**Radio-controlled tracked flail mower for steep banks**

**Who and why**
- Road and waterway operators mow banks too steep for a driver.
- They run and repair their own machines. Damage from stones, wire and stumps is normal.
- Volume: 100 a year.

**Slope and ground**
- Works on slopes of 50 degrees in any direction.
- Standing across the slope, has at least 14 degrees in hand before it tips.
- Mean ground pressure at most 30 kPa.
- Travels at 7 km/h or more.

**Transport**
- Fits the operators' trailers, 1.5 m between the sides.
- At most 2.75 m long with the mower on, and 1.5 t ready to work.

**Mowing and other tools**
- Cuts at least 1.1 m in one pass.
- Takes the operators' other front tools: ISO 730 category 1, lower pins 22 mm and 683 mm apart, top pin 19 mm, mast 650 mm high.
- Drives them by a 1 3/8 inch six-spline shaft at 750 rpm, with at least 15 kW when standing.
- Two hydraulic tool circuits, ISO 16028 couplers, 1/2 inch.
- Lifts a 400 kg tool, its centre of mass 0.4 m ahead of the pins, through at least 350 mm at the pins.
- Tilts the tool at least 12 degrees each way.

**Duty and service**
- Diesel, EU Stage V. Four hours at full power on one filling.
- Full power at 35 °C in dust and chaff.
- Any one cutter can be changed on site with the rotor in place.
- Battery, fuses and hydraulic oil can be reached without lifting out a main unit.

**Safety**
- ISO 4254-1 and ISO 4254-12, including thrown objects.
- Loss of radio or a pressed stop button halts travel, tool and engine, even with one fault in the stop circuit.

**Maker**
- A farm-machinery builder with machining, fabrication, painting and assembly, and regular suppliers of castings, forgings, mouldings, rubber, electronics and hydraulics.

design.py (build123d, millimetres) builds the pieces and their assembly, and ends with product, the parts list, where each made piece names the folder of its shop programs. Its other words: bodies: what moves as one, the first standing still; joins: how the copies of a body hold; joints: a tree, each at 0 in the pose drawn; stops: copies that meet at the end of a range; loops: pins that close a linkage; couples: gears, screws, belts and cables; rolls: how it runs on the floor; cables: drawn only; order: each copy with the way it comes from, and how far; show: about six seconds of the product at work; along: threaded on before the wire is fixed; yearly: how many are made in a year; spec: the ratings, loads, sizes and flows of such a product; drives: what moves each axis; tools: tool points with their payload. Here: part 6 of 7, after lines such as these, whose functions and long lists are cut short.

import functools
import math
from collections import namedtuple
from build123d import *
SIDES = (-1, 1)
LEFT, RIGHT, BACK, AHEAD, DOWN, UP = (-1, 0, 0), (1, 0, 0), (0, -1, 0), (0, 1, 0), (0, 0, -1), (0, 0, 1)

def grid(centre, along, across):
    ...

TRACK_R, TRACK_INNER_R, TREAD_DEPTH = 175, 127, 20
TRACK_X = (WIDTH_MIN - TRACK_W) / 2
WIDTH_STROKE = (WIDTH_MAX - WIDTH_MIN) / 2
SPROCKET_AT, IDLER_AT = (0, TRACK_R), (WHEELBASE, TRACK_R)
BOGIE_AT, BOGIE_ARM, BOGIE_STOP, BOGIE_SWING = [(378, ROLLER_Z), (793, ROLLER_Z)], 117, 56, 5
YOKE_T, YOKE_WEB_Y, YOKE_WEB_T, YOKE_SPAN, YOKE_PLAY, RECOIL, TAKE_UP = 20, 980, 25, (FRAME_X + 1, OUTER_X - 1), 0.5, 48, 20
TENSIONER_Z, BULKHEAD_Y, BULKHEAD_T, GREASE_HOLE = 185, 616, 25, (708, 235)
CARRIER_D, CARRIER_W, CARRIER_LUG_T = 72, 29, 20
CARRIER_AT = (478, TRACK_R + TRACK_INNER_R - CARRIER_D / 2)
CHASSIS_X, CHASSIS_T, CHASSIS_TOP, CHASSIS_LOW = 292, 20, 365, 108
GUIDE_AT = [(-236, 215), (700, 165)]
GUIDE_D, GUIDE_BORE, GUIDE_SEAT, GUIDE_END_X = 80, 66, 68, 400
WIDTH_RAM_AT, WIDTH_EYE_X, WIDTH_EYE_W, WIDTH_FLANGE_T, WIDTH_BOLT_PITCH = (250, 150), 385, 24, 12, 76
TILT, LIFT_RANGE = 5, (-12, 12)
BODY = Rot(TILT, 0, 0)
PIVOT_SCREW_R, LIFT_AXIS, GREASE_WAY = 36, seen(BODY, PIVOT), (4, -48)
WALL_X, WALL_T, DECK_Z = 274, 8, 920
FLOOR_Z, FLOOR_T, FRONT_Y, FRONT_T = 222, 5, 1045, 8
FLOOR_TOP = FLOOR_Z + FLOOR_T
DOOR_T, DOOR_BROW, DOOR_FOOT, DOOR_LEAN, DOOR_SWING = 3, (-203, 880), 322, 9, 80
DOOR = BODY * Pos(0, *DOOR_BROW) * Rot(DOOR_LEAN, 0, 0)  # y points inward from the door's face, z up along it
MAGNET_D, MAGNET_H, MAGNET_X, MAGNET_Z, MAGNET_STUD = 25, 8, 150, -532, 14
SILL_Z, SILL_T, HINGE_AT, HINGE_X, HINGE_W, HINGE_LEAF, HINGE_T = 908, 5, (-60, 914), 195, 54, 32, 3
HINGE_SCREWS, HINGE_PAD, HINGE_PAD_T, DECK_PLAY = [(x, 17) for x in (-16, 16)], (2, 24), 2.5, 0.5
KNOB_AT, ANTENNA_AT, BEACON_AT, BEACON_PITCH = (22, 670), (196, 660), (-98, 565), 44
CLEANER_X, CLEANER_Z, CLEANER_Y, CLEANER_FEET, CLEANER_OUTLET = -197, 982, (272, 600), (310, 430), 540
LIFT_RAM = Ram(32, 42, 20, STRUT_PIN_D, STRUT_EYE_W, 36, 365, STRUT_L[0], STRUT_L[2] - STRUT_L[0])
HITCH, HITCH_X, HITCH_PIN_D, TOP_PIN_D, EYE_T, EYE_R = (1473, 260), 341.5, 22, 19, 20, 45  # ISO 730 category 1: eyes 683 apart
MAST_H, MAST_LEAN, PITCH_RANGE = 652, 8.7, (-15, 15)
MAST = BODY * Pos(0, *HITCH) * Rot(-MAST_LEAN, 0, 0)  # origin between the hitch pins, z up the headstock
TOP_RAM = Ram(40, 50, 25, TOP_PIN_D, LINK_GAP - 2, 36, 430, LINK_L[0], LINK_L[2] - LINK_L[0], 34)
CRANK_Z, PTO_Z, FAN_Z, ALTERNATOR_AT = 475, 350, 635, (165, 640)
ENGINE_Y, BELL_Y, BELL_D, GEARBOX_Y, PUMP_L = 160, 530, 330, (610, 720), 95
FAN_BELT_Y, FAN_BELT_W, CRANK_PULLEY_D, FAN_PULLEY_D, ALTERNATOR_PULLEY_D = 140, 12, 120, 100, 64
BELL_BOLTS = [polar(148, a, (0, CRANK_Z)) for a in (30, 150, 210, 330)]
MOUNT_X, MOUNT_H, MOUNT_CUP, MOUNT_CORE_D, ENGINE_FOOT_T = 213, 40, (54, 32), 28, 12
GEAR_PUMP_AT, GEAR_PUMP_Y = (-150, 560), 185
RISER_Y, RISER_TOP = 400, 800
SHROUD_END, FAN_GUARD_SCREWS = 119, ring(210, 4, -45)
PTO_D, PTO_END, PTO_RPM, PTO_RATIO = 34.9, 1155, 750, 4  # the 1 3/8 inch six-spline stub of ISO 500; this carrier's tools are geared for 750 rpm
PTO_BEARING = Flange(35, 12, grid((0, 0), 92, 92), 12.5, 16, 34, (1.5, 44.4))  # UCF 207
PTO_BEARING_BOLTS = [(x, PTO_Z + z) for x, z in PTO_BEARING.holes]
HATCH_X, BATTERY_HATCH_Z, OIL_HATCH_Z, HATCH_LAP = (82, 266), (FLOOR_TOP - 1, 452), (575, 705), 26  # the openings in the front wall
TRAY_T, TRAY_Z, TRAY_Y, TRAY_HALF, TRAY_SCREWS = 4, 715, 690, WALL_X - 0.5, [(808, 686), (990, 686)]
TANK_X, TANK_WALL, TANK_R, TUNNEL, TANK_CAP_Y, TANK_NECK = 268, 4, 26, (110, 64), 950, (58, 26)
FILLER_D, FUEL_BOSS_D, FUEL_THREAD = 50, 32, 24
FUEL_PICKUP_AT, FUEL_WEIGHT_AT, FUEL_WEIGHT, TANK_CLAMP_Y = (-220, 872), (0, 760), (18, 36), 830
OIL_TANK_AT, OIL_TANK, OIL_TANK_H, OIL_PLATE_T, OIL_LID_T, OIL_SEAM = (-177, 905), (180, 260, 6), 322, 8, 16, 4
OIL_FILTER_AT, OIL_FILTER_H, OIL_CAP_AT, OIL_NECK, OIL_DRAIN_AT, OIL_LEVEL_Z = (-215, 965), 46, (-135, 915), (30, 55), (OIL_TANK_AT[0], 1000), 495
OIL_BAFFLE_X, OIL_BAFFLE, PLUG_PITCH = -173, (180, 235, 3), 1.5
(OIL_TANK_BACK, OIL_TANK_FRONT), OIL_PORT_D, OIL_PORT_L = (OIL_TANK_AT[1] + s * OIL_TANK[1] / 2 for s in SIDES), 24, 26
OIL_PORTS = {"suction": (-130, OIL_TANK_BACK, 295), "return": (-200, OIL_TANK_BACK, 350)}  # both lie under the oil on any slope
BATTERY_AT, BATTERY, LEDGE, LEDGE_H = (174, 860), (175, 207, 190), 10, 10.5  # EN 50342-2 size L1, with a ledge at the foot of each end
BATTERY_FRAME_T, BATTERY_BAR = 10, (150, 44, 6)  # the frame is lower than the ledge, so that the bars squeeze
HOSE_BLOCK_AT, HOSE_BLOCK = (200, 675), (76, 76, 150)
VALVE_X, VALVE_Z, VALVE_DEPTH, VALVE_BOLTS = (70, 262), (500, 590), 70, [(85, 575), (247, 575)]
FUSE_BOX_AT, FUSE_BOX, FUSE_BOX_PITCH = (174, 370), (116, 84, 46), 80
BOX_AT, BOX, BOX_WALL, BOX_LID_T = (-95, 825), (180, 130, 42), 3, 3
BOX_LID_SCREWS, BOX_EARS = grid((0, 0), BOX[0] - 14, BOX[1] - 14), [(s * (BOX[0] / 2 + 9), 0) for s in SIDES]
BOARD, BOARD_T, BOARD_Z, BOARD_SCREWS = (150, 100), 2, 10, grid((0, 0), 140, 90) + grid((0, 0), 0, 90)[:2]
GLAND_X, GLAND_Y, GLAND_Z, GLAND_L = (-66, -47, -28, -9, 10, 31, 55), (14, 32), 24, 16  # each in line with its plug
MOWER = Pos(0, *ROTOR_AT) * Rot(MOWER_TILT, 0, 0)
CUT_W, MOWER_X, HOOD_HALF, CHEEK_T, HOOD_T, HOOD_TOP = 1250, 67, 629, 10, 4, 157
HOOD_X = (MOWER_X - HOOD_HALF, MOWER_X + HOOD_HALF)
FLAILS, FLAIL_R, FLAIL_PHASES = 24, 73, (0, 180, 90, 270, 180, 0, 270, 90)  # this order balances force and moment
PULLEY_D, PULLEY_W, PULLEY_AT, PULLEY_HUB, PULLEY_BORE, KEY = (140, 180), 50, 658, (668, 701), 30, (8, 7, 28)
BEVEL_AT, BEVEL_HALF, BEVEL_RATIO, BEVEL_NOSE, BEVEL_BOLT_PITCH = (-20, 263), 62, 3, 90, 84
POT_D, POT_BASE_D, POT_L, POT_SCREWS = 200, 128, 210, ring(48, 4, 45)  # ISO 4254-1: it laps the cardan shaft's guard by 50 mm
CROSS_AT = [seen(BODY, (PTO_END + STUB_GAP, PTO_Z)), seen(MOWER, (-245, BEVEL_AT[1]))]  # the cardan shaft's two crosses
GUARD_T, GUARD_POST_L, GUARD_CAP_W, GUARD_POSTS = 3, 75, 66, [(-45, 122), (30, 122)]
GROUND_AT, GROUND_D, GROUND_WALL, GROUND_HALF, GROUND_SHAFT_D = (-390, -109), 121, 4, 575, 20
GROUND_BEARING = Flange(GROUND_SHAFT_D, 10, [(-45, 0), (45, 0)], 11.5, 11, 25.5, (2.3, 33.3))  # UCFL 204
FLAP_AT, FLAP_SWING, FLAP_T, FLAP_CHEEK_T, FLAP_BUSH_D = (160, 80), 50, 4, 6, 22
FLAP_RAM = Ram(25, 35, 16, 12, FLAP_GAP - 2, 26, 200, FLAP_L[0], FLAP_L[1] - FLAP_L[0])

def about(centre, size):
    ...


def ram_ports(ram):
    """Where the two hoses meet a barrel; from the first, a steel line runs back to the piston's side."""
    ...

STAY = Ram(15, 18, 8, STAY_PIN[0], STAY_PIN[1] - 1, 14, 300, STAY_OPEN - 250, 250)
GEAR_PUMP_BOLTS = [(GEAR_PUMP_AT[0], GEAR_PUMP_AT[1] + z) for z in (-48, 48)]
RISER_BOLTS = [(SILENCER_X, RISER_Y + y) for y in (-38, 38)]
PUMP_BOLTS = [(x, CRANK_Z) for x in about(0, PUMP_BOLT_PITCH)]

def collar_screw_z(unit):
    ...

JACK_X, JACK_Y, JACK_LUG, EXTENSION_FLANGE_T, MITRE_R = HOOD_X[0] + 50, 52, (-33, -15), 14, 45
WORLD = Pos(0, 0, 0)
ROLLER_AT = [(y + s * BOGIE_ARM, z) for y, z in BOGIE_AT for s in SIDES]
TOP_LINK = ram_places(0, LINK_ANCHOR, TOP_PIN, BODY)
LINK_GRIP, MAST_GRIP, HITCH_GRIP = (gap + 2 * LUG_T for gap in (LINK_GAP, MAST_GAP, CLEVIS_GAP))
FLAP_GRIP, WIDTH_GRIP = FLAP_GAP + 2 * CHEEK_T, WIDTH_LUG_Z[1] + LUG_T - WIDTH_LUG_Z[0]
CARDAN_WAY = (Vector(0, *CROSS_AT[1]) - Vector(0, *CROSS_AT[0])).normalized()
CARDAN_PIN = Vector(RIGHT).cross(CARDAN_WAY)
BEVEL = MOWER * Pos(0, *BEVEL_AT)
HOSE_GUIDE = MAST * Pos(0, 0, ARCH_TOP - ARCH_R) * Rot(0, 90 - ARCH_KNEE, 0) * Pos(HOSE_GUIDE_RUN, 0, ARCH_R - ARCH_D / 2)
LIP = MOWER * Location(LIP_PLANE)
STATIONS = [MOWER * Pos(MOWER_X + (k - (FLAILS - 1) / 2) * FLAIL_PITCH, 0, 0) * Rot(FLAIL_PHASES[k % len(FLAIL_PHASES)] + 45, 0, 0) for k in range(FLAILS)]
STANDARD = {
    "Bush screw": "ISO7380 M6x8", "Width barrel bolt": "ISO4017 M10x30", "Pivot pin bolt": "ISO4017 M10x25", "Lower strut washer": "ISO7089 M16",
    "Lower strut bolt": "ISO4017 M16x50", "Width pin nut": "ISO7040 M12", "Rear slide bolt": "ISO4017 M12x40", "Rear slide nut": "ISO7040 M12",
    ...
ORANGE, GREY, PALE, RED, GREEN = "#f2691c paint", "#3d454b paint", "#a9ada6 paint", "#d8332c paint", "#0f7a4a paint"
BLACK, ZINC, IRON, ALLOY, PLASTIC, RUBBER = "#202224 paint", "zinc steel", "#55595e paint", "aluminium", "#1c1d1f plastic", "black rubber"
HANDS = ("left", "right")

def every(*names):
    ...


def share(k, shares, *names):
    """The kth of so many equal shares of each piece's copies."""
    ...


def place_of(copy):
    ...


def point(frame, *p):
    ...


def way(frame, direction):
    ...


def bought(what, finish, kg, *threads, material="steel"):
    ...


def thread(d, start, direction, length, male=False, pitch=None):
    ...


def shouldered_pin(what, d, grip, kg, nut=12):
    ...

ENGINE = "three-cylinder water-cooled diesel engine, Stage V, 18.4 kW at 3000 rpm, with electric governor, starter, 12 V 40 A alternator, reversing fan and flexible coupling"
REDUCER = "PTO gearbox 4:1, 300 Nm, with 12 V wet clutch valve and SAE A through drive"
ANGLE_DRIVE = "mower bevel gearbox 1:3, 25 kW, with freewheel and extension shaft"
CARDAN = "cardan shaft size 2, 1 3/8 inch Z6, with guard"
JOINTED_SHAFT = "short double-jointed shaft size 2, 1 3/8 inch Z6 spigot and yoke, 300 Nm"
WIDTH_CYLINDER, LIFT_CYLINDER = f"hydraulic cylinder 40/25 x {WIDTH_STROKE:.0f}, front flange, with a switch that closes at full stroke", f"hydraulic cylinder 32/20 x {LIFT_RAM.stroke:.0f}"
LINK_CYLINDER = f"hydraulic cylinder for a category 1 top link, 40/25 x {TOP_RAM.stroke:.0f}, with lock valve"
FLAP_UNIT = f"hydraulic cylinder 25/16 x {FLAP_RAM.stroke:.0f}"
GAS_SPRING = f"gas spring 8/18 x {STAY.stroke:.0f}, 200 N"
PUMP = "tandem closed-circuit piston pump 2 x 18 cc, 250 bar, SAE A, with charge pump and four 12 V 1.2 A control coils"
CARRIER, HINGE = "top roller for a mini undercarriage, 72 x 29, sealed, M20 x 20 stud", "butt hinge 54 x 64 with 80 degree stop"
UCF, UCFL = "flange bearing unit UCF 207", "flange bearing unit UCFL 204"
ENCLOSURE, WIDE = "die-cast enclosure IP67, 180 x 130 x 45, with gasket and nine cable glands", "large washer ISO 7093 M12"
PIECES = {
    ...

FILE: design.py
    "Carrier stud": bought(CARRIER, "steel", 0.25, thread(20, (0, 0, 0), DOWN, CARRIER_LUG_T, True)),
    "Carrier roller": bought(CARRIER, IRON, 0.7),
    "Bogie bush": bought("flanged plain bearing 25 x 28 x 21", PLASTIC, 0.005, material="PA6"),
    "Grease nipple": bought("grease nipple DIN 71412 A, M8", ZINC, 0.006, thread(8, (0, 0, 0), DOWN, 8, True)),
    "Floor grommet": bought("rubber edge trim for 5 mm sheet, cut to length", RUBBER, 0.06, material="rubber NBR"),
    "Wall grommet": bought("oval grommet 58 x 24 for 8 mm plate", RUBBER, 0.01, material="rubber NBR"),
    "Baffle grommet": bought("grommet 28 x 32 for 2 mm sheet", RUBBER, 0.004, material="rubber NBR"),
    "Width barrel": bought(WIDTH_CYLINDER, BLACK, 2.6, *(thread(10, (x, 0, CHASSIS_X), DOWN, WIDTH_FLANGE_T) for x in about(0, WIDTH_BOLT_PITCH))),
    "Width rod": bought(WIDTH_CYLINDER, "chrome", 1.7),
    "Strut barrel": bought(LIFT_CYLINDER, "#2c3134 paint", 2.2),
    "Strut rod": bought(LIFT_CYLINDER, "chrome", 1.2),
    "Top link barrel": bought(LINK_CYLINDER, BLACK, 3.4),
    "Top link rod": bought(LINK_CYLINDER, "chrome", 2.1),
    "Flap barrel": bought(FLAP_UNIT, BLACK, 0.9),
    "Flap rod": bought(FLAP_UNIT, "chrome", 0.4),
    "Stay barrel": bought(GAS_SPRING, BLACK, 0.2),
    "Stay rod": bought(GAS_SPRING, "chrome", 0.12),
    "Stay screw": bought("shoulder screw ISO 7379 8 x 12, M6", "blackened steel", 0.012, thread(6, (0, 0, 0), DOWN, 11, True)),
    "Engine": bought(ENGINE, IRON, 96, *(thread(10, (x, GEARBOX_Y[0], z), BACK, 24) for x, z in BELL_BOLTS),
                     *(thread(8, (x, GEAR_PUMP_Y, z), BACK, 18) for x, z in GEAR_PUMP_BOLTS), *(thread(8, (*c, RISER_TOP), DOWN, 12) for c in RISER_BOLTS), material="cast iron"),
    "Crankshaft": bought(ENGINE, "steel", 24),
    "Fan": bought(ENGINE, PLASTIC, 3.5, material="PA6-GF30"),
    "Fan belt": bought("V-belt XPZ", RUBBER, 0.1, material="rubber"),
    "Engine mount": bought("captive rubber cup mount 54 x 40, M10 stud and socket, 250 N/mm across, 350 N/mm along, stops at 3 mm", ZINC, 0.22,
                           thread(10, (0, 0, 0), DOWN, 12, True), thread(10, (0, 0, MOUNT_H), DOWN, 16)),
    "Cooler": bought("combined water and oil cooler 470 x 460 with fan shroud", ALLOY, 14,
                     *(thread(6, (x, SHROUD_END, FAN_Z + z), BACK, 14) for x, z in FAN_GUARD_SCREWS), material="aluminium"),
    "Silencer": bought("exhaust silencer 148 x 305 with tailpipe", "#3a3a3c paint", 5.8),
    "Air cleaner": bought("dry air cleaner, 4 inch", PLASTIC, 1.1, *(thread(6, (CLEANER_X, y, DECK_Z), UP, 16) for y in CLEANER_FEET), material="PP"),
    "PTO gearbox": bought(REDUCER, IRON, 22, *(thread(10, (x, GEARBOX_Y[1], z), BACK, 20) for x, z in PUMP_BOLTS), material="cast iron"),
    "PTO pinion": bought(REDUCER, "steel", 1.5),
    "PTO wheel": bought(REDUCER, "steel", 8),
    "PTO shaft": bought("PTO stub shaft 35 x 220, 1 3/8 inch Z6 at both ends", "steel", 1.5),
    **{name: bought(JOINTED_SHAFT, "steel", kg) for name, kg in (("Shaft spigot", 0.8), ("Shaft cross", 0.3), ("Shaft link", 1.2), ("Shaft yoke", 0.9))},
    "PTO bearing housing": bought(UCF, IRON, 1.1, material="cast iron"),
    "PTO bearing insert": bought(UCF, "steel", 0.3, thread(6, (0, PTO_BEARING.bore / 2, collar_screw_z(PTO_BEARING)), AHEAD, 6)),
    "Drive pump": bought(PUMP, BLACK, 9, *(thread(10, (x, PUMP_L, 0), BACK, 12) for x, _ in PUMP_BOLTS), material="cast iron"),
    "Pump shaft": bought(PUMP, "steel", 0.6),
    "Pump cover": bought(PUMP, BLACK, 0.8, material="cast iron"),
    "Gear pump": bought("gear pump 6 cc, 200 bar", ALLOY, 2.4, material="aluminium"),
    "Valve block": bought("open-centre sectional solenoid valve block, 180 bar, with relief valve and brake release; five sections, each with a lock valve and a "
                          "pressure-compensated flow regulator: lift with float and a pressure switch at its rod-side port, left width, right width, two tool circuits; 12 V 1.2 A coils",
                          IRON, 14, *(thread(8, (x, FRONT_Y, z), BACK, 18) for x, z in VALVE_BOLTS)),
    "Hose block": bought("hose junction block, 350 bar", ALLOY, 2.2, material="aluminium"),
    "Coupler": bought("flat-face coupler ISO 16028, 1/2 inch, bulkhead", ZINC, 0.3, thread(20, (0, 0, 0), DOWN, 26, True)),
    "Oil filter": bought("tank-top return and suction filter, 40 l/min, 10 micron, with gasket, drop tube and 80 mm element", ALLOY, 1.8, material="aluminium"),
    "Oil port": bought("weld-in hose port 24 mm", GREY, 0.06),
    "Oil neck": bought("weld-in filler neck M30 x 2", GREY, 0.15, thread(OIL_NECK[0], (0, 0, OIL_NECK[1]), DOWN, 18, True, 2)),
    "Oil cap": bought("filler and breather cap M30 x 2, with seal and splash guard", PLASTIC, 0.06, thread(OIL_NECK[0], (0, 0, 0), DOWN, 14, pitch=2), material="PA6"),
    "Level glass": bought("oil level glass M16 x 1.5, with seal", ALLOY, 0.015, thread(16, (0, 0, 0), DOWN, OIL_TANK[2] + 2, True, PLUG_PITCH), material="aluminium"),
    "Drain plug": bought("magnetic drain plug M12 x 1.5, with seal", ZINC, 0.02, thread(12, (0, 0, 0), DOWN, OIL_PLATE_T, True, PLUG_PITCH)),
    "Filler neck": bought("spin-weld filler neck 58 x 5", PLASTIC, 0.035, thread(TANK_NECK[0], (0, 0, 2), UP, TANK_NECK[1] - 2, True, 5), material="HDPE"),
    "Fuel cap": bought("fuel cap with roll-over vent", PLASTIC, 0.12, thread(TANK_NECK[0], (0, 0, 2), UP, TANK_NECK[1] - 2, pitch=5), material="PA6"),
    "Fuel boss": bought("spin-weld boss M24 x 2", PLASTIC, 0.01, thread(FUEL_THREAD, (0, 0, 6), DOWN, 18, pitch=2), material="HDPE"),
    "Fuel pickup": bought("screw-in fuel suction and return fitting M24 x 2, with cock and FKM seal", "brass", 0.14, thread(FUEL_THREAD, (0, 0, 0), DOWN, 16, True, 2),
                          material="brass"),
    "Pickup weight": bought("weighted fuel strainer 18 x 36", "brass", 0.06, material="brass"),
    "Battery": bought("starter battery 12 V 45 Ah, size L1", PLASTIC, 12.5, material="PP"),
    "Isolator": bought("battery isolator switch 12 V 250 A, 22 mm clamp mount", "#c0281e plastic", 0.15, material="PA6"),
    "Stop button": bought("emergency stop button with two positive-opening contacts, 12 V 10 A, 22 mm clamp mount", "#c0281e plastic", 0.08, material="PA6"),
    "Fuse box": bought("sealed fuse and relay box 12 V 60 A, with four 40 A relays", PLASTIC, 0.5,
                       *(thread(6, (x, 0, 0), UP, 16) for x in about(0, FUSE_BOX_PITCH)), material="PA6"),
    "Control box": bought(ENCLOSURE, ALLOY, 0.45, *(thread(3, (*c, BOARD_Z), DOWN, 8) for c in BOARD_SCREWS),
                          *(thread(4, (*c, BOX[2]), DOWN, 12) for c in BOX_LID_SCREWS), material="aluminium"),
    "Control box lid": bought(ENCLOSURE, ALLOY, 0.19, material="aluminium"),
    "Receiver": bought("radio receiver 2.4 GHz, 12 V 2 W, IP67, with CAN and two stop contacts", PLASTIC, 0.3, material="PA6"),
    "Antenna": bought("stub antenna 2.4 GHz for 200 degrees C, M6 stud", BLACK, 0.05, thread(6, (0, 0, 0), DOWN, 12, True), material="stainless steel"),
    "Beacon": bought("LED beacon 12 V 6 W, amber, with two-core lead and plug", "#f08a14 plastic", 0.15,
                     *(thread(6, (x, 0, 0), UP, 16) for x in about(0, BEACON_PITCH)), material="PC"),
    "Star knob": bought("star knob 62 mm, M8 x 14", PLASTIC, 0.06, thread(8, (0, 0, 0), DOWN, 14, True), material="PA6"),
    "Fixed leaf": bought(HINGE, BLACK, 0.06),
    "Moving leaf": bought(HINGE, BLACK, 0.05),
    "Screen": bought("woven steel mesh, 1 mm opening, cut to size", "#26292a paint", 0.8),
    "Edge trim": bought("rubber edge trim", RUBBER, 0.04, material="rubber EPDM"),
    "Door magnet": bought("ferrite pot magnet 25 x 8, 60 N, M6 stud", ZINC, 0.03, thread(6, (0, 0, 0), DOWN, MAGNET_STUD, True)),
    "Anchor pin": shouldered_pin("top link pin category 1", TOP_PIN_D, LINK_GRIP, 0.23),
    "Top pin": shouldered_pin("top link pin category 1 with handle", TOP_PIN_D, MAST_GRIP, 0.28),
    "Hitch pin": shouldered_pin("lower link pin category 1", HITCH_PIN_D, HITCH_GRIP, 0.21),
    "Width pin": shouldered_pin("cylinder pin", 16, WIDTH_GRIP, 0.12),
    "Flap pin": shouldered_pin("cylinder pin", FLAP_RAM.pin, FLAP_GRIP, 0.07, 10),
    "Cardan yoke": bought(CARDAN, "#d9c04a paint", 0.9),
    "Cardan cross": bought(CARDAN, "steel", 0.3),
    "Cardan outer": bought(CARDAN, "#4a4526 plastic", 2.2),
    "Cardan inner": bought(CARDAN, "#d9c04a plastic", 2),
    "Bevel gearbox": bought(ANGLE_DRIVE, ORANGE, 14, thread(12, (JACK_X, JACK_Y, JACK_LUG[1]), DOWN, 18), *(thread(8, (x, -BEVEL_NOSE, z), AHEAD, 16) for x, z in POT_SCREWS),
                            *(thread(10, (x, *c), inward, depth) for x, inward, depth in ((HOOD_X[0], RIGHT, EXTENSION_FLANGE_T), (BEVEL_HALF, LEFT, 18))
                              for c in grid((0, 0), BEVEL_BOLT_PITCH, BEVEL_BOLT_PITCH)), material="cast iron"),
    "Bevel input": bought(ANGLE_DRIVE, "steel", 2.2),
    "Bevel output": bought(ANGLE_DRIVE, "steel", 4.6, thread(12, (0, 0, PULLEY_HUB[1] - 0.5), DOWN, 23)),
    "Guard pot": bought("PTO guard pot 200 x 210", PLASTIC, 0.4, material="HDPE"),
    "Key": bought("parallel key DIN 6885 A 8 x 7 x 28", "steel", 0.012),
    "Rotor pulley": bought("V-belt pulley SPA 140, three grooves, bore 30", BLACK, 2.9, material="cast iron"),
    "Drive pulley": bought("V-belt pulley SPA 180, three grooves, bore 30", BLACK, 4.3, material="cast iron"),
    "Rotor belt": bought("banded V-belt 3 XPA", RUBBER, 0.45, material="rubber"),
    "Housing cap": bought("pressed end cap 52 x 5 with grease nipple", ORANGE, 0.035),
    "Circlip": {**bought("circlip DIN 472 72 x 2.5", "blackened steel", 0.018, material="spring steel"), "flexible": True},
    "Stub circlip": {**bought("circlip DIN 471 35 x 1.5", "blackened steel", 0.004, material="spring steel"), "flexible": True},
    "Hitch ball": bought("lower link ball end category 1, 44 x 35, in a weld-in socket", "steel", 0.35),
    "Guard post": bought("hexagon spacer M10 x 75, male and female", ZINC, 0.13, thread(10, (0, 0, 0), DOWN, GUARD_T + CHEEK_T, True), thread(10, (0, 0, GUARD_POST_L), DOWN, 20)),
    "Ground bearing housing": bought(UCFL, GREEN, 0.3, material="cast iron"),
    "Ground bearing insert": bought(UCFL, "steel", 0.15, thread(6, (0, GROUND_BEARING.bore / 2, collar_screw_z(GROUND_BEARING)), AHEAD, 6)),
}

BODIES, JOINTS, JOINS, STOPS, LOOPS, COUPLES, DRIVES = {"chassis": every("Chassis plate")}, [], [], [], [], [], []


def link(name, on, copies, centre, axis=RIGHT, kind="hinge", moves=None, **words):
    """A body, and the joint on which it moves."""
    BODIES[moves or name] = copies
    JOINTS.append({"name": name, "type": kind, "on": on, "moves": moves or name, "at": list(centre), "axis": list(axis), **words})


def join(how, these, those):
    """Joins the copies pair by pair; the shorter list is shared out over the longer."""
    count = max(len(these), len(those))
    JOINS.extend([these[k * len(these) // count], those[k * len(those) // count], how] for k in range(count))


def join_each(how, these, those):
    JOINS.extend([a, b, how] for a in these for b in those)


def end_stops(joint, travel, pair):
    STOPS.extend({"joint": joint, "at": end, "between": pair} for end in travel)


def cylinder(name, on, held, barrel, rod, ram):
    """A barrel that swings on one body, and its rod, whose eye is pinned to the other."""
    base, eye = place_of(barrel), place_of(rod)
    slack = (eye.position - base.position).length - ram.closed
    travel = [round(-slack, 3), round(ram.stroke - slack, 3)]
    link(f"{name} barrel", on, [barrel], base.position, range=[-25, 25])
    link(f"{name} rod", f"{name} barrel", [rod], eye.position, way(base, UP), "slide", range=travel)
    LOOPS.append({"between": [f"{name} rod", held], "at": list(eye.position), "axis": RIGHT})
    end_stops(f"{name} rod", travel, [rod, barrel])


# The gear pump gives 18 l/min, and each section's regulator passes what its axis's speed asks: lift 4.2, each width 4.5, top link 4.8, flap 1.1 l/min.
def drive(joint, by, rated, peak, speed, brake=True):
    """A cylinder's brake is the lock valve that shuts its oil in."""
    DRIVES.append({"joint": joint, "by": by, "rated": rated, "peak": peak, "speed": speed, "brake": brake})


# Track units. 315 cc at 180 bar gives 800 Nm, at 250 bar 1100 Nm; 49 l/min gives 154 rpm, which is 8 km/h.
# The idler's yoke slides on its rails. It goes back 48 mm for a stone, or when the grease is let out: that is 96 mm of slack, and the horns need 85.
# It is drawn with a new track; more grease drives it up to 20 mm forward as the track stretches and the wheels wear.
# Each width cylinder has its own valve section and lock valve. The width is set while the machine rolls, when a side needs 7.5 kN.
for k, (s, hand) in enumerate(zip(SIDES, HANDS)):
    frame, track = f"{hand} track frame", f"Track-{k + 1}"
    link(f"{hand} width", "chassis", share(
        k, 2, "Inner plate", "Outer plate", "Cross box", "Bulkhead", "Frame tie", "Yoke rail", "Motor rib", "Motor web", "Carrier lug", "Width lug", "Width rod", "Width pin",
        "Width pin nut", "Slide bar", "Rear flange", "Front flange", "Guard foot", "Rear slide bolt", "Rear slide nut", "Front slide bolt", "Lashing ring", "Lashing bolt",
        "Lashing nut", "Wheel motor", "Motor bolt", "Sprocket cover", "Sprocket cover screw", "Bogie pin", "Bogie washer", "Bogie bolt", "Tensioner", "Tensioner bolt",
        "Carrier stud", "Track") + every(f"Motor guard {hand}"),
        (s * GUIDE_END_X, *GUIDE_AT[0]), (s, 0, 0), "slide", frame, range=[0, WIDTH_STROKE])
    end_stops(f"{hand} width", (0, WIDTH_STROKE), share(k, 2, "Width rod", "Width barrel"))
    drive(f"{hand} width", share(k, 2, "Width barrel", "Width rod"), 12000, 13700, 60)
    link(f"{hand} sprocket", frame, share(k, 2, "Wheel hub", "Sprocket", "Sprocket bolt"), (s * TRACK_X, *SPROCKET_AT), LEFT)
    drive(f"{hand} sprocket", share(k, 2, "Wheel motor", "Wheel hub"), 800, 1100, 925)
    link(f"{hand} recoil", frame, share(k, 2, "Yoke cheek", "Yoke web", "Yoke bolt", "Tensioner rod", "Idler axle", "Idler inner ring", "Inner idler sleeve",
                                        "Outer idler sleeve", "Idler screw"),
         (s * TRACK_X, YOKE_WEB_Y, TENSIONER_Z), AHEAD, "slide", f"{hand} yoke", range=[-RECOIL, TAKE_UP], holds_by=share(k, 2, "Tensioner rod", "Tensioner"))
    end_stops(f"{hand} recoil", (-RECOIL, TAKE_UP), share(k, 2, "Tensioner rod", "Tensioner"))
    link(f"{hand} idler", f"{hand} yoke", share(k, 2, "Idler hub", "Idler disc", "Idler disc bolt", "Idler outer ring"), (s * TRACK_X, *IDLER_AT), LEFT)
    COUPLES.append({"follows": f"{hand} idler", "drive": f"{hand} sprocket", "between": share(k, 2, "Idler disc", "Sprocket"), "belt": track})
    link(f"{hand} carrier", frame, share(k, 2, "Carrier roller"), (s * TRACK_X, *CARRIER_AT), LEFT)
    for j, end in enumerate(("rear", "front")):
        bogie, n = f"{hand} {end} bogie", 2 * k + j
        link(bogie, frame, share(n, 4, "Bogie plate", "Bogie tube", "Bogie bush", "Bogie stop", "Bogie stop nut", "Roller axle", "Roller inner ring", "Roller sleeve",
                                 "Roller bolt"),
             (s * TRACK_X, *BOGIE_AT[j]), range=[-BOGIE_SWING, BOGIE_SWING], holds_by="load")
        end_stops(bogie, (-BOGIE_SWING, BOGIE_SWING), [f"Bogie stop-{n + 1}", f"Outer plate-{k + 1}"])
        for i in (0, 1):
            link(f"{hand} roller {2 * j + i + 1}", bogie, share(2 * n + i, 8, "Roller", "Roller outer ring"), (s * TRACK_X, *ROLLER_AT[2 * j + i]), LEFT)
    join_each("weld", share(k, 2, "Inner plate", "Outer plate"), share(k, 2, "Cross box", "Bulkhead", "Frame tie"))
    join("weld", share(k, 2, "Yoke rail"), share(k, 2, "Inner plate", "Outer plate"))
    join_each("weld", share(k, 2, "Inner plate", "Motor web"), share(k, 2, "Motor rib"))
    join_each("weld", share(k, 2, "Motor web"), share(k, 2, "Inner plate") + share(k, 2, "Cross box")[:1])
    join("weld", share(k, 2, "Carrier lug"), share(k, 2, "Cross box")[1:])
    join_each("weld", share(k, 2, "Rear flange"), every(f"Motor guard {hand}") + share(k, 2, "Guard foot"))
    join("weld", share(k, 2, "Slide bar"), share(k, 2, "Rear flange", "Front flange"))
join("weld", every("Width lug"), every("Inner plate"))
join("weld", every("Yoke cheek"), every("Yoke web"))
join_each("weld", every("Chassis plate"), every("Guide tube", "Step"))
join("press", every("Slide bush"), every("Guide tube") * 2)
join("press", every("Bogie bush"), every("Bogie tube"))
for wheel, hub in (("Roller", "Roller"), ("Idler", "Idler hub")):
    join("press", every(f"{wheel} inner ring"), every(f"{wheel} axle"))
    join("press", every(f"{wheel} outer ring"), every(hub))

# Body. Two 32/20 cylinders pull 8.8 kN each at 180 bar, on an arm of 0.44 m at the least.
AXIAL = way(BODY, AHEAD)
link("lift", "chassis", every(
    "Side wall", "Floor", "Battery frame", "Front wall", "PTO shield", "Sill", "Stay boss", "Floor grommet", "Wall grommet", "Link lug", "Cooler lug", "Hitch arm",
    "Hitch beam", "Hitch eye", "Hitch ball", "Chain post", "Pivot housing", "Pivot housing bolt", "Pivot bush", "Strut plate", "Strut plate bolt", "Upper strut boss",
    "Upper strut bolt", "Upper strut washer", "Upper strut nut", "Engine bracket", "Engine bracket bolt", "Engine mount", "Engine bolt", "Engine", "Fan belt",
    "PTO gearbox", "Bell bolt", "Drive pump", "Pump cover", "Pump bolt", "Gear pump", "Gear pump bolt", "Silencer", "Silencer bolt", "Cooler", "Cooler bolt",
    "Fan guard", "Fan guard screw", "PTO bearing housing", "PTO bearing bolt", "PTO bearing nut", "Oil tank foot", "Oil tank shell", "Oil port", "Oil tank lid",
    "Oil tank bolt", "Oil tank nut", "Oil filter", "Oil filter bolt", "Oil cap", "Hose block", "Hose block bolt", "Hose block nut", "Valve block", "Valve block bolt",
    "Coupler", "Coupler nut", "Battery", "Battery bar", "Battery bolt", "Battery hatch", "Oil hatch", "Service screw", "Fuse box", "Fuse box screw",
    "Switch pocket left", "Switch pocket right", "Pocket bolt", "Pocket nut", "Stop button", "Isolator", "Tank tray", "Tray screw", "Tray nut", "Deck cleat",
    "Cleat bolt", "Cleat nut", "Control box", "Controller board", "Board screw", "Control box lid", "Lid screw", "Receiver", "Box screw", "Fuel tank", "Filler neck",
    "Fuel cap", "Fuel pickup", "Tank clamp", "Tank clamp bolt", "Deck cover", "Air cleaner", "Beacon", "Deck screw", "Star knob", "Antenna", "Antenna nut",
    "Fixed leaf", "Sill screw", "Door magnet", "Magnet nut", "Side panel left", "Side panel right", "Front hatch", "Rear hatch", "Panel screw",
    "Hatch screw", "Anchor pin", "Wall rib", "Wall web", "Wall washer", "Wall bolt", "Hinge pad", "Cooler baffle", "Baffle grommet", "Oil baffle", "Oil neck",
    "Level glass", "Drain plug", "Heat shield", "Shield screw", "Fuel boss", "Pickup weight") + ["Pin washer-1", "Pin nut-1", "Stay screw-1"],
    (0, *LIFT_AXIS), moves="body", range=list(LIFT_RANGE))
for k, hand in enumerate(HANDS):
    cylinder(f"{hand} strut", "body", "chassis", *share(k, 2, "Strut barrel", "Strut rod"), LIFT_RAM)
drive("lift", ["Strut barrel-1", "Strut rod-1"], 7000, 7800, 8)  # the rating is that of both cylinders; the left one is named for the pair
# Two magnets keep the door shut, and let go at 77 N on its lower edge.
link("door", "body", every("Door", "Door rib", "Screen", "Edge trim", "Moving leaf", "Door screw", "Door nut") + ["Stay screw-2"], point(BODY, 0, *HINGE_AT), LEFT,
     range=[0, DOOR_SWING], holds_by=["Door-1", "Door magnet-1"])
cylinder("stay", "body", "door", "Stay barrel-1", "Stay rod-1", STAY)
STOPS += [{"joint": "door", "at": 0, "between": ["Door-1", "Door magnet-1"]}, {"joint": "door", "at": DOOR_SWING, "between": ["Moving leaf-1", "Fixed leaf-1"]}]
join_each("weld", every("Side wall"), every("Floor", "Front wall", "Sill", "Wall rib", "Cooler baffle"))
join_each("weld", every("Front wall"), every("Floor", "Link lug", "PTO shield", "Wall rib", "Wall web"))
join_each("weld", every("Wall rib"), every("Wall web"))
join_each("weld", every("Hitch beam"), every("Hitch arm", "Hitch eye", "Chain post"))
join("weld", every("Battery frame", "Cooler baffle"), every("Floor"))
join("weld", every("Hinge pad"), every("Sill"))
join("weld", every("Hitch ball"), every("Hitch eye"))
join("weld", every("Cooler lug"), every("Side wall"))
join("weld", every("Hitch arm"), every("Side wall"))
join("weld", every("Stay boss"), ["Side wall-1"])
join("weld", every("Door rib"), every("Door"))
join("weld", every("Pocket nut"), every("Switch pocket left", "Switch pocket right"))
join("weld", every("Cleat nut"), every("Deck cleat"))
join("weld", every("Tray nut"), every("Tank tray"))
join_each("weld", every("Oil tank shell"), every("Oil tank foot", "Oil tank lid", "Oil port", "Oil baffle"))
join("weld", every("Oil baffle", "Oil neck"), every("Oil tank foot", "Oil tank lid"))
join("press", every("Pivot bush"), every("Pivot housing"))
join("weld", every("Filler neck", "Fuel boss"), every("Fuel tank"))
join("rests", every("Pickup weight"), every("Fuel tank"))
join("clamp", every("Stop button", "Isolator"), every("Switch pocket left", "Switch pocket right"))  # by their ring nuts, which are left off
join("glue", every("Screen", "Edge trim"), every("Door"))  # the trim is also pushed over the opening's edge

# Power take-off: 18.4 kW at 750 rpm is 235 Nm. The rotor turns at 750 x 3 x 180 / 140 = 2890 rpm.
SHAFT_UNIT = every("Shaft spigot", "Shaft cross", "Shaft link", "Shaft yoke")
link("PTO", "body", every("PTO wheel", "PTO shaft", "PTO bearing insert", "Shaft bolt", "Shaft nut") + SHAFT_UNIT
     + share(0, 2, "Cardan yoke", "Lock bolt", "Lock nut", "Collar screw"), point(BODY, 0, FRONT_Y, PTO_Z), AXIAL)
link("crankshaft", "body", every("Crankshaft", "PTO pinion", "Pump shaft"), point(BODY, 0, BELL_Y, CRANK_Z), AXIAL)
link("fan", "body", every("Fan"), point(BODY, 0, FAN_BELT_Y, FAN_Z), AXIAL)
drive("PTO", ["Engine-1", "Crankshaft-1"], 235, 280, 6 * PTO_RPM, brake=False)
COUPLES += [{"follows": "crankshaft", "drive": "PTO", "ratio": -PTO_RATIO, "between": ["PTO pinion-1", "PTO wheel-1"], "unit": True},
            {"follows": "fan", "drive": "crankshaft", "between": ["Fan-1", "Crankshaft-1"], "belt": "Fan belt-1"}]

# Mower. The top link pulls 13.8 kN on an arm of 0.52 m at the least; the flap's cylinder pulls 5.2 kN on 0.097 m.
link("pitch", "body", every(
    "Hood", "Hood liner", "Mower side left", "Mower side right", "Guard brace", "Clevis plate", "Arch foot", "Arch", "Arch gusset", "Mast lug", "Hose guide", "Gearbox stand",
    "Anchor lug", "Scraper", "Scraper bolt", "Scraper nut", "Skid", "Skid screw", "Rotor housing", "Rotor outer ring", "Circlip", "Housing bolt", "Housing cap",
    "Bevel gearbox", "Gearbox bolt", "Jack bolt", "Jack nut", "Guard pot", "Pot bolt", "Rotor belt", "Guard wall", "Guard post", "Guard back", "Guard front", "Guard face",
    "Guard bolt", "Ground bracket", "Ground bracket bolt", "Ground bearing housing", "Ground bearing bolt", "Flap bush", "Flap bolt", "Flap nut", "Top pin", "Hitch pin")
    + every("Pin washer")[1:] + every("Pin nut")[1:] + share(0, 2, "Flap pin", "Flap pin nut"),
    MAST.position, moves="mower", range=list(PITCH_RANGE))
cylinder("top link", "body", "mower", "Top link barrel-1", "Top link rod-1", TOP_RAM)
drive("pitch", ["Top link barrel-1", "Top link rod-1"], 6000, 7200, 10)
link("flap", "mower", every("Flap", "Flap cheek", "Flap lever", "Curtain", "Curtain bar", "Curtain screw", "Curtain nut") + share(1, 2, "Flap pin", "Flap pin nut"),
     point(MOWER, 0, *FLAP_AT), range=[0, FLAP_SWING])
cylinder("flap", "mower", "flap", "Flap barrel-1", "Flap rod-1", FLAP_RAM)
drive("flap", ["Flap barrel-1", "Flap rod-1"], 400, 500, 30)
link("ground roller", "mower", every("Ground tube", "Ground shaft", "Ground disc", "Ground bearing insert") + every("Collar screw")[2:], point(MOWER, MOWER_X, *GROUND_AT), LEFT)
link("gearbox input", "mower", ["Bevel input-1"] + share(1, 2, "Cardan yoke", "Lock bolt", "Lock nut"), BEVEL.position, way(MOWER, AHEAD))
link("cross shaft", "mower", every("Bevel output", "Drive pulley") + share(1, 2, "Key", "Pulley washer", "Pulley bolt"), BEVEL.position)
link("rotor", "mower", every("Rotor tube", "Rotor plug", "Flail lug", "Flail bush", "Flail bolt", "Flail nut", "Drive stub", "Idle stub", "Stub screw", "Stub circlip", "Rotor inner ring",
                             "Balance weight", "Bearing sleeve", "Rotor pulley") + share(0, 2, "Key", "Pulley washer", "Pulley bolt"), point(MOWER, MOWER_X, 0, 0))
for copy in every("Hammer"):
    link(copy.lower().replace("-", " "), "rotor", [copy], place_of(copy).position, slack=True)
link("first cross", "PTO", ["Cardan cross-1"], (0, *CROSS_AT[0]), range=[-30, 30])
link("cardan tube", "first cross", ["Cardan outer-1"], (0, *CROSS_AT[0]), CARDAN_PIN, range=[-30, 30])
link("cardan slide", "cardan tube", ["Cardan inner-1"], (0, *CROSS_AT[1]), CARDAN_WAY, "slide", range=[-40, 40], comes_out=True)
link("second cross", "cardan slide", ["Cardan cross-2"], (0, *CROSS_AT[1]), CARDAN_PIN, range=[-40, 40])
LOOPS += [{"between": ["second cross", "gearbox input"], "at": (32, *CROSS_AT[1]), "axis": RIGHT, "type": "slot", "along": RIGHT},
          {"between": ["second cross", "gearbox input"], "at": (-32, *CROSS_AT[1]), "axis": RIGHT}]
COUPLES += [{"follows": "cross shaft", "drive": "gearbox input", "ratio": BEVEL_RATIO, "between": ["Bevel output-1", "Bevel input-1"], "unit": True},
            {"follows": "rotor", "drive": "cross shaft", "between": ["Rotor pulley-1", "Drive pulley-1"], "belt": "Rotor belt-1"}]
join_each("weld", every("Hood"), every("Hood liner", "Mower side left", "Mower side right", "Guard brace", "Clevis plate", "Arch gusset", "Gearbox stand", "Anchor lug"))
join_each("weld", every("Hood liner"), every("Mower side left", "Mower side right"))
join_each("weld", every("Arch"), every("Arch foot", "Arch gusset", "Mast lug", "Hose guide"))
join("weld", every("Clevis plate"), every("Arch foot"))
join("weld", every("Guard brace"), every("Mower side left"))
join("weld", every("Flail lug", "Rotor plug", "Balance weight"), every("Rotor tube"))
join("weld", every("Guard back", "Guard front"), every("Guard face"))
join("weld", every("Ground disc"), every("Ground tube"))
join("weld", every("Ground disc"), every("Ground shaft"))
join("weld", every("Flap cheek", "Flap lever"), every("Flap"))
join("press", every("Rotor inner ring"), every("Drive stub", "Idle stub"))
join("press", every("Housing cap"), ["Rotor housing-2"])


# ---------------------------------------------------------------- order of assembly


def put(copies, direction=None, travel=0, frame=WORLD):
    return [{"put": copies, **({"from": way(frame, direction), "travel": travel} if direction else {})}]


def put_along(copies, frame, *moves):
    return {"put": copies, "path": [way(frame, move) for move in moves]}


def put_each(copies, direction, travel, frame=WORLD):
    return [step for copy in copies for step in put([copy], direction, travel, frame)]


def fit(copies, travel=0):
    """Puts round pieces in along their own axes; those that come from one way share a step."""
    steps = {}
    for copy in copies:
        size = STANDARD.get(copy.rpartition("-")[0], "").partition("x")[2]
        steps.setdefault((tuple(way(place_of(copy), UP)), travel or int(size or 25) + 5), []).append(copy)
    return [{"put": these, "from": list(direction), "travel": far} for (direction, far), these in steps.items()]


def fit_each(copies, travel=0):
    return [step for copy in copies for step in fit([copy], travel)]


def group(name, *steps):
    return [{"group": name, "steps": [step for some in steps for step in some]}]


def lay(copies):
    """An endless belt or track is laid round its slackened wheels, and then tightened; "wound" is the nearest word"""
    return [{"put": copies, "in_place": "wound"}]


def wheel_steps(wheel, hub, sleeves, k, count):
    """A wheel takes one bearing, then its axle, the other bearing and two sleeves."""
    first, second = (share(2 * k + e, 2 * count, f"{wheel} inner ring", f"{wheel} outer ring") for e in (0, 1))
    return put(share(k, count, hub)) + fit(first, 20) + put(share(k, count, f"{wheel} axle"), RIGHT, 180) + fit(second, 90) + fit(share(k, count, *sleeves), 80)


def bogie_steps(n):
    plate, bolts = share(n, 4, "Bogie plate"), share(n, 4, "Roller bolt")
    rollers = [step for k in (2 * n, 2 * n + 1) for step in group(f"roller {k + 1}", wheel_steps("Roller", "Roller", ["Roller sleeve"], k, 8))]
    return rollers + group(f"bogie {n + 1}", put(share(n, 4, "Bogie tube")), fit(share(n, 4, "Bogie bush"), 25), put(plate[:1], LEFT, 60),
                           put_each([f"@roller {2 * n + i}" for i in (1, 2)], RIGHT, 60), put(plate[1:], RIGHT, 60), fit(bolts))

def track_steps(k):
    hand, out, inward = HANDS[k], (SIDES[k], 0, 0), (-SIDES[k], 0, 0)
    mine = functools.partial(share, k, 2)
    return [
        *group(f"{hand} frame", put(mine("Inner plate")), put(mine("Cross box", "Bulkhead", "Frame tie", "Motor rib") + mine("Yoke rail")[:1], out, 30),
               put(mine("Motor web"), out, 220), put(mine("Carrier lug"), UP, 60), put_each(mine("Width lug"), inward, 30), put(mine("Outer plate"), out, 30),
               [put_along(mine("Yoke rail")[1:], WORLD, (-10 * SIDES[k], 0, 0), (0, 0, -100))]),
        *group(f"{hand} rear slide", put(mine("Rear flange")), put(mine("Slide bar")[:1], inward, 40), put(mine("Guard foot"), BACK, 30),
               put(every(f"Motor guard {hand}"), inward, 120)),
        *group(f"{hand} front slide", put(mine("Front flange")), put(mine("Slide bar")[1:], inward, 40)),
        *bogie_steps(2 * k), *bogie_steps(2 * k + 1),
        *group(f"{hand} idler", wheel_steps("Idler", "Idler hub", ["Inner idler sleeve", "Outer idler sleeve"], k, 2),
               put(mine("Idler disc"), out, 110), fit(mine("Idler disc bolt"))),
        *group(f"{hand} yoke", put(mine("Yoke web")), put_each(mine("Yoke cheek"), UP, 130)),
        *group(f"{hand} track unit", put([f"@{hand} frame"]), put(mine("Wheel motor", "Wheel hub"), inward, 160), fit(mine("Motor bolt")),
               put_each([f"@{hand} rear slide", f"@{hand} front slide"], inward, 260), fit(mine("Rear slide bolt", "Front slide bolt")), fit(mine("Rear slide nut")),
               fit(mine("Lashing ring")), fit(mine("Lashing bolt")), fit(mine("Lashing nut")), put(mine("Tensioner", "Tensioner rod"), DOWN, 200),
               [put_along(mine("Tensioner bolt"), WORLD, (0, -47, 0), (0, 0, -150))], put([f"@{hand} yoke"], AHEAD, 260), fit(mine("Yoke bolt")),
               put([f"@{hand} idler"], AHEAD, 200), fit(mine("Idler screw")),
               put_each([f"@bogie {2 * k + j}" for j in (1, 2)], DOWN, 140), fit(mine("Bogie pin"), 240), fit(mine("Bogie washer", "Bogie stop")), fit(mine("Bogie bolt")),
               [put_along(mine("Bogie stop nut"), WORLD, (-19 * SIDES[k], 0, 0), (0, 0, 150))],
               fit(mine("Carrier stud", "Carrier roller"), 60), fit(mine("Sprocket"), 130), fit(mine("Sprocket bolt")), lay(mine("Track")),
               put(mine("Sprocket cover"), out, 30), fit(mine("Sprocket cover screw"))),
    ]


def from_both_sides(name, travel, way_out=1):
    return [step for k, s in enumerate(SIDES) for step in put(share(k, 2, name), (s * way_out, 0, 0), travel)]


def flail_steps():
    hammers = [step for k in range(FLAILS) for step in group(f"flail {k + 1}", put([f"Hammer-{k + 1}"]), fit([f"Flail bush-{k + 1}"], 45))]
    fitted = [step for k, station in enumerate(STATIONS) for step in put([f"@flail {k + 1}"], UP, 50, station)]
    lugs = [step for k, station in enumerate(STATIONS) for step in put(share(k, FLAILS, "Flail lug"), UP, 30, station)]
    return hammers + group("rotor", put(every("Rotor tube")), fit(every("Rotor plug"), 55), lugs, fit_each(every("Balance weight")), fitted,
                           fit_each(every("Flail bolt", "Flail nut")))


ORDER = [
    # chassis
    *put(["Chassis plate-1"]), *put(every("Guide tube"), RIGHT, 140), *put(every("Step"), UP, 100), *put(["Chassis plate-2"], RIGHT, 130),
    *fit(every("Slide bush"), 200), *fit(every("Bush screw")),
    *(step for k in (0, 1) for step in put(share(k, 2, "Width barrel", "Width rod"), DOWN, 100)), *fit(every("Width barrel bolt")),
    # body
    *group("body", put(every("Floor")), fit(every("Battery frame")), put(every("Front wall"), AHEAD, 30, BODY), put_each(every("Link lug"), BACK, 30, BODY),
           put(every("PTO shield", "Wall rib"), AHEAD, 30, BODY), put(every("Wall web"), AHEAD, 90, BODY), put(["Side wall-1"], LEFT, 30), fit(every("Stay boss")),
           put(every("Sill"), UP, 60, BODY), fit(every("Hinge pad")), put(every("Cooler baffle"), RIGHT, 30),
           put(["Side wall-2"], RIGHT, 30), from_both_sides("Cooler lug", 30, -1), from_both_sides("Hitch arm", 30),
           put(every("Hitch beam"), AHEAD, 30, BODY), put(every("Hitch eye", "Chain post"), AHEAD, 30, BODY), fit(every("Hitch ball"), 40),
           fit(every("Pivot housing"), 30), fit(every("Pivot housing bolt"), 70), fit(every("Pivot bush"), 50), fit(every("Door magnet")),
           [put_along(every("Magnet nut"), DOOR, (0, 20, 0), (0, 0, 900))], fit(every("Floor grommet", "Wall grommet", "Baffle grommet")),
           from_both_sides("Engine bracket", 30, -1), fit(every("Engine bracket bolt")), fit(every("Engine mount")),
           from_both_sides("Rear hatch", 20), from_both_sides("Strut plate", 20), fit(every("Strut plate bolt", "Hatch screw"))),
    *put(["@body"], UP, 400), *fit(every("Pivot pin"), 80), *fit(every("Pivot pin bolt", "Grease nipple")),
    *fit(every("Upper strut bolt")), *fit(every("Upper strut boss"), 100), *fit(every("Lower strut boss")),
    *(step for k, s in enumerate(SIDES) for step in put(share(k, 2, "Strut barrel", "Strut rod"), (s, 0, 0), 60)),
    *fit(every("Upper strut washer", "Lower strut washer")), *fit(every("Upper strut nut", "Lower strut bolt")),
    *group("oil tank", put(every("Oil tank shell")), put(every("Oil baffle"), DOWN, 250, BODY), put(every("Oil tank foot"), DOWN, 30, BODY),
           put(every("Oil tank lid"), UP, 30, BODY), fit(every("Oil port", "Oil neck")), fit(every("Oil filter"), 300),
           fit(every("Oil filter bolt", "Oil cap", "Level glass", "Drain plug"))),
    *put(["@oil tank"], UP, 720, BODY), *fit(every("Oil tank bolt", "Wall washer")), *fit(every("Wall bolt")),
    # track units
    *track_steps(0), *track_steps(1), *put(["@left track unit"], LEFT, 420), *put(["@right track unit"], RIGHT, 420),
    *fit(every("Width pin"), 75), *fit(every("Width pin nut")),
    # hydraulics, engine and cooling
    *put(every("Hose block"), UP, 720, BODY), *fit(every("Hose block bolt")), *fit(every("Oil tank nut", "Hose block nut")),
    put_along(every("Valve block"), BODY, (0, -30, 0), (0, 0, 500)), *fit(every("Valve block bolt", "Coupler")), *fit(every("Coupler nut")),
    *fit(["Battery bar-1"]), *fit(share(0, 2, "Battery bolt")),
    *group("power pack", put(every("Engine", "Crankshaft", "Fan")), lay(every("Fan belt")), put(every("PTO gearbox", "PTO pinion", "PTO wheel"), AHEAD, 60, BODY),
           fit(every("Bell bolt")), put(["Drive pump-1", "Pump shaft-1"], AHEAD, 40, BODY), fit_each(share(0, 3, "Pump bolt")), put(["Drive pump-2"], AHEAD, 110, BODY),
           fit_each(share(1, 3, "Pump bolt")), put(every("Pump cover"), AHEAD, 20, BODY), fit_each(share(2, 3, "Pump bolt")),
           put(every("Gear pump"), AHEAD, 30, BODY), fit(every("Gear pump bolt"))),
    *put(["@power pack"], UP, 800, BODY), *fit(every("Engine bolt")), *put(every("Cooler"), BACK, 360, BODY), *fit(every("Cooler bolt")),
    *(put_along([half], BODY, (32 * s, 0, 0), (0, 0, 520)) for half, s in zip(every("Fan guard"), SIDES)),
    *(put_along([screw], BODY, (0, 13, 0), (math.copysign(100, x), 0, 0), (0, 0, 500)) for screw, (x, _) in zip(every("Fan guard screw"), FAN_GUARD_SCREWS)),
    *put(SHAFT_UNIT, AHEAD, 420, BODY), put_along(share(1, 2, "PTO bearing housing", "PTO bearing insert"), BODY, (0, -4, 0), (sum(HATCH_X) / 2, 0, 0), (0, 150, 0), (0, 0, 700)),
    *put(every("PTO shaft"), AHEAD, 240, BODY), *fit(share(0, 2, "PTO bearing housing", "PTO bearing insert"), 120), *fit(every("PTO bearing bolt") + share(0, 2, "Collar screw")),
    *(put_along([nut], BODY, (0, -70, 0), (x / 3, 0, 0), (0, 0, 800)) for nut, (x, _) in zip(every("PTO bearing nut"), PTO_BEARING_BOLTS)),
    put_along(every("Shaft bolt"), BODY, (130, 0, 0), (0, -60, 0), (0, 0, 700)), *fit(every("Shaft nut")),
    {"put": every("Top link barrel", "Top link rod"), "from": way(TOP_LINK[0], UP), "travel": 200}, *fit(every("Anchor pin"), 110), *fit(["Pin washer-1"]), *fit(["Pin nut-1"]),
    # electrics, tank and covers
    *(step for k, (hand, switch) in enumerate(zip(HANDS, ("Stop button", "Isolator")))
      for step in group(f"{hand} switch", put(every(f"Switch pocket {hand}")), fit(share(k, 2, "Pocket nut")), fit(every(switch), 50))),
    *put(["@left switch"], UP, 400, BODY), *put(["@right switch"], UP, 400, BODY), *fit(every("Pocket bolt")),
    *put(every("Silencer"), UP, 200, BODY), *(put_along([bolt], BODY, (0, 0, 21), (88, 0, 0), (0, 0, 250)) for bolt in every("Silencer bolt")),
    *group("tray", put(every("Tank tray")), fit(every("Tray nut")), fit(every("Antenna")), fit(every("Antenna nut")), fit(every("Control box", "Receiver")),
           put(every("Heat shield"), BACK, 60, BODY), fit(every("Box screw", "Shield screw")), fit(every("Controller board"), 50), fit(every("Board screw")),
           fit(every("Control box lid")), fit(every("Lid screw"))),
    *(step for k, hand in enumerate(HANDS) for step in group(f"{hand} cleat", put(share(k, 2, "Deck cleat")), fit(share(k, 2, "Cleat nut")))),
    *put(["@tray"], UP, 400, BODY), *fit(every("Tray screw")), *put_each(["@left cleat", "@right cleat"], UP, 80, BODY), *fit(every("Cleat bolt")),
    *group("fuel tank", put(every("Fuel tank")), fit(every("Filler neck", "Fuel boss")), fit(every("Fuel pickup"), 45),
           [put_along(every("Pickup weight"), BODY, (0, 0, 120), (0, TANK_CAP_Y - FUEL_WEIGHT_AT[1], 0), (0, 0, 120))], fit(every("Fuel cap"))),
    *put(["@fuel tank"], UP, 300, BODY),
    *put(every("Tank clamp"), UP, 80, BODY), *fit(every("Tank clamp bolt")),
    *group("door", put(every("Door")), put(every("Door rib", "Screen"), AHEAD, 20, DOOR), put(every("Edge trim"), BACK, 20, DOOR),
           *(put(share(k, 2, "Fixed leaf", "Moving leaf"), UP, 30, BODY) for k in (0, 1)), fit(every("Door screw")), fit(every("Door nut"))),
    *put(every("Stay barrel", "Stay rod"), BACK, 300, BODY), *fit(["Stay screw-1"]), put_along(["@door"], DOOR, (0, -1, 8), (0, -200, 70)), *fit(every("Sill screw")),
    put_along(["Stay screw-2"], BODY, (25, 0, 0), (0, 60, 0), (-20, 0, 0), (0, 74, 0), (-200, 0, 0)),  # a fitter opens the door for this screw
    *group("deck", put(every("Deck cover")), put(every("Air cleaner", "Beacon"), UP, 40, BODY), fit(every("Deck screw"))),
    put_along(["@deck"], BODY, (0, HINGE_LEAF - HINGE_PAD[1], 0), (0, 0, 220)), *fit(every("Star knob")),
    # the battery goes in through its hatch, and slides under the rear bar
    put_along(every("Battery"), BODY, (0, LEDGE, 0), (0, 0, BATTERY_FRAME_T + 1), (0, 310, 0), (0, 0, 60), (0, 70, 0), (0, 0, 700)),
    *(put_along(these, BODY, (0, 0, 100), (0, 200, 0), (0, 0, 700)) for these in (["Battery bar-2"], share(1, 2, "Battery bolt"))),
    *group("battery hatch", put(every("Battery hatch")), fit(every("Fuse box")), fit(every("Fuse box screw"))),
    *put(["@battery hatch"], AHEAD, 120, BODY), *put(every("Oil hatch"), AHEAD, 20, BODY), *fit(every("Service screw")),
    *put(every("Side panel left"), LEFT, 12), *put(every("Side panel right"), RIGHT, 12), *from_both_sides("Front hatch", 30), *fit(every("Panel screw")),
    # mower
    *flail_steps(),
    *(step for k in (0, 1) for step in group(f"{HANDS[k]} rotor bearing", put(share(k, 2, "Rotor housing")), fit(share(k, 2, "Rotor inner ring", "Rotor outer ring"), 45),
                                             fit(every("Circlip")[k:]))),
    *(step for k in (0, 1) for step in group(f"{HANDS[k]} roller bracket", put(share(k, 2, "Ground bracket")),
                                             fit(share(k, 2, "Ground bearing housing", "Ground bearing insert")), fit(share(k, 2, "Ground bearing bolt")))),
    *(step for k in (0, 1) for step in group(f"{HANDS[k]} roller end", put(share(k, 2, "Ground disc")), fit(share(k, 2, "Ground shaft"), 40))),
    *group("ground roller", put(every("Ground tube")), put(["@left roller end"], LEFT, 45), put(["@right roller end"], RIGHT, 45),
           put(["@left roller bracket"], LEFT, 50), put(["@right roller bracket"], RIGHT, 50), fit(every("Collar screw")[2:], 70)),
    *group("flap", put(every("Flap")), from_both_sides("Flap cheek", 20), put_each(every("Flap lever"), UP, 30, MOWER),
           put_each(every("Curtain", "Curtain bar"), UP, 30, LIP * Rot(-135, 0, 0)), fit(every("Curtain screw")), fit(every("Curtain nut"))),
    *group("belt guard", put(every("Guard face")), put_each(every("Guard back", "Guard front"), RIGHT, 30)),
    *group("headstock", put(every("Arch")), put(every("Arch foot"), DOWN, 30, MAST), put_each(every("Clevis plate"), DOWN, 30, MAST),
           put_each(every("Mast lug"), BACK, 180, MAST), put(every("Hose guide"), DOWN, 30, HOSE_GUIDE)),
    *group("mower", put(every("Hood")), put(every("Hood liner"), DOWN, 30, MOWER), put(every("Mower side left"), LEFT, 30), put(every("Mower side right"), RIGHT, 30),
           put(["@headstock"], BACK, 100, MOWER), from_both_sides("Arch gusset", 60), put_each(every("Guard brace", "Gearbox stand", "Anchor lug"), UP, 60, MOWER),
           put(["@rotor"], DOWN, 300, MOWER), fit(every("Drive stub", "Idle stub"), 60), fit(every("Stub screw"), 70),
           put(["@left rotor bearing"], LEFT, 80), put(["@right rotor bearing"], RIGHT, 50), fit(every("Stub circlip")),
           fit(every("Housing bolt", "Housing cap")), fit(every("Bearing sleeve"), 45),
           put(every("Bevel gearbox", "Bevel input", "Bevel output"), UP, 160, MOWER), put(every("Guard wall"), LEFT, 70), fit(every("Gearbox bolt")),
           fit(["Jack nut-1"]), fit(every("Jack bolt")), fit(every("Guard pot"), 130),
           fit(every("Pot bolt")), put(every("Key"), UP, 20, MOWER), fit(every("Rotor pulley", "Drive pulley"), 60), fit(every("Pulley washer")), fit(every("Pulley bolt")),
           lay(every("Rotor belt")), fit(every("Guard post")), from_both_sides("Skid", 20), fit(every("Skid screw")), put(["@belt guard"], LEFT, 160), fit(every("Guard bolt")),
           put(["@ground roller"], DOWN, 160, MOWER), fit(every("Ground bracket bolt")), fit(every("Scraper")), fit(every("Scraper bolt")), fit(every("Scraper nut")),
           put(["@flap"], AHEAD, 180, MOWER), fit(every("Flap bush")), fit(every("Flap bolt")), fit(every("Flap nut")), put(every("Flap barrel", "Flap rod"), UP, 60, MOWER),
           fit(every("Flap pin"), 65), fit(every("Flap pin nut"))),
    put_along(every("Cardan yoke", "Cardan cross", "Cardan outer", "Cardan inner"), BODY, (0, 57, 0), (0, 0, 15), (0, 300, 0)),
    *put(["@mower"], AHEAD, 300, MOWER), *fit(every("Hitch pin", "Top pin"), 110), *fit_each(["Pin washer-2", "Pin nut-2"], 70),
    *(put_along([f"{name}-{k + 3}"], WORLD, (-60 * s, 0, 0), (0, -100, 250), (0, 0, 600)) for k, s in enumerate(SIDES) for name in ("Pin washer", "Pin nut")),
    *fit(every("Lock bolt"), 130), *fit(every("Lock nut"), 130),
]


# ---------------------------------------------------------------- hoses and cables

# Each ends on its port or terminal; the fittings, plugs and clips are left off
CABLES = []


def lead(body, frame, where, direction):
    return [[body, point(frame, *where), way(frame, Vector(direction).normalized())]]


def laid(d, *corners):
    """The way through the body along straight runs between the corners, with bends of a little over three diameters."""
    points = [Vector(c) for c in corners]
    runs = [(b - a).normalized() for a, b in zip(points, points[1:])]
    stations = [(points[0], runs[0])]
    for corner, before, after in zip(points[1:], runs, runs[1:]):
        reach = 3.3 * d * math.tan(math.radians(before.get_angle(after)) / 2)
        stations += [(corner - before * reach, before), (corner + after * reach, after)]
    return [station for where, run in [*stations, (points[-1], runs[-1])] for station in lead("body", BODY, where, run)]


def cable(d, through, finish=RUBBER):
    CABLES.append({"d": d, "finish": finish, "through": through})


def line(d, *corners, finish=RUBBER):
    """A hose or cable that stays within the body."""
    cable(d, laid(d, *corners), finish)


def into(barrel, place, ram, k, direction=BACK):
    return lead(barrel, place, ram_ports(ram)[k], direction)


def gland(k, z):
    """From its plug on the board down through the kth gland to the height z."""
    x, y = BOX_AT[0] + GLAND_X[k], TRAY_Y - TRAY_T - GLAND_Z
    return (x, y, BOX_AT[1] - BOARD[1] / 2 + 11), (x, y, z)


def side_gland(k, x):
    y, z = TRAY_Y - TRAY_T - GLAND_Z, BOX_AT[1] + GLAND_Y[k]
    return (BOX_AT[0] + BOARD[0] / 2 - 7, y, z), (x, y, z)


VALVE_Y, BLOCK_TOP, SHROUD_Y = FRONT_Y - VALVE_DEPTH, FLOOR_TOP + HOSE_BLOCK[2], 55
PORT = {name: Vector(mouth) + Vector(BACK) * OIL_PORT_L for name, mouth in OIL_PORTS.items()}
FUSE_Y, BLOCK_FRONT = FRONT_Y + FRONT_T - FUSE_BOX[2], HOSE_BLOCK_AT[1] + HOSE_BLOCK[1] / 2
PUMP_Y = [GEARBOX_Y[1] + (k + 0.5) * PUMP_L for k in (0, 1)]
COUPLER_Y = (FRONT_Y + FRONT_T - 26, FRONT_Y + FRONT_T + 52)

# Travel: the rear pump drives the left motor and the front pump the right. Each wrapped bundle holds two pressure hoses, the drain and the brake line.
for x, y, z in ((180, -12, 460), (220, 14, 488)):
    line(20, (-41, PUMP_Y[0] + y, z), (-x, 695, z), (-x, 695, BLOCK_TOP))
    line(20, (41, PUMP_Y[1] + y, z), (x, PUMP_Y[1] + y, z), (x, 695, z), (x, 695, BLOCK_TOP))
# A bundle is 745 mm long, and arches so that its tightest bend, at any width and lift, is about three diameters; its fittings are angled.
for s, hand in zip(SIDES, HANDS):
    cable(54, lead("body", BODY, (s * 205, HOSE_BLOCK_AT[1] - HOSE_BLOCK[1] / 2, 340), (s * 0.45, -1, 0.2)) + lead("body", BODY, (s * 296, 500, 406), (s * 0.9, -1, 1.1))
          + lead("body", BODY, (s * 370, 355, 470), (s * 0.4, -1, -0.1)) + lead(f"{hand} track frame", WORLD, (s * 360, 88, TRACK_R + 42), (-s * 0.35, -0.4, -1)), PLASTIC)

# The valve block lets off both brakes through the hose blocks, and the motors' leak oil runs back to the tank.
line(8, (250, VALVE_Y, 510), (250, 655, 510), (232, 655, 470), (232, 655, BLOCK_TOP))
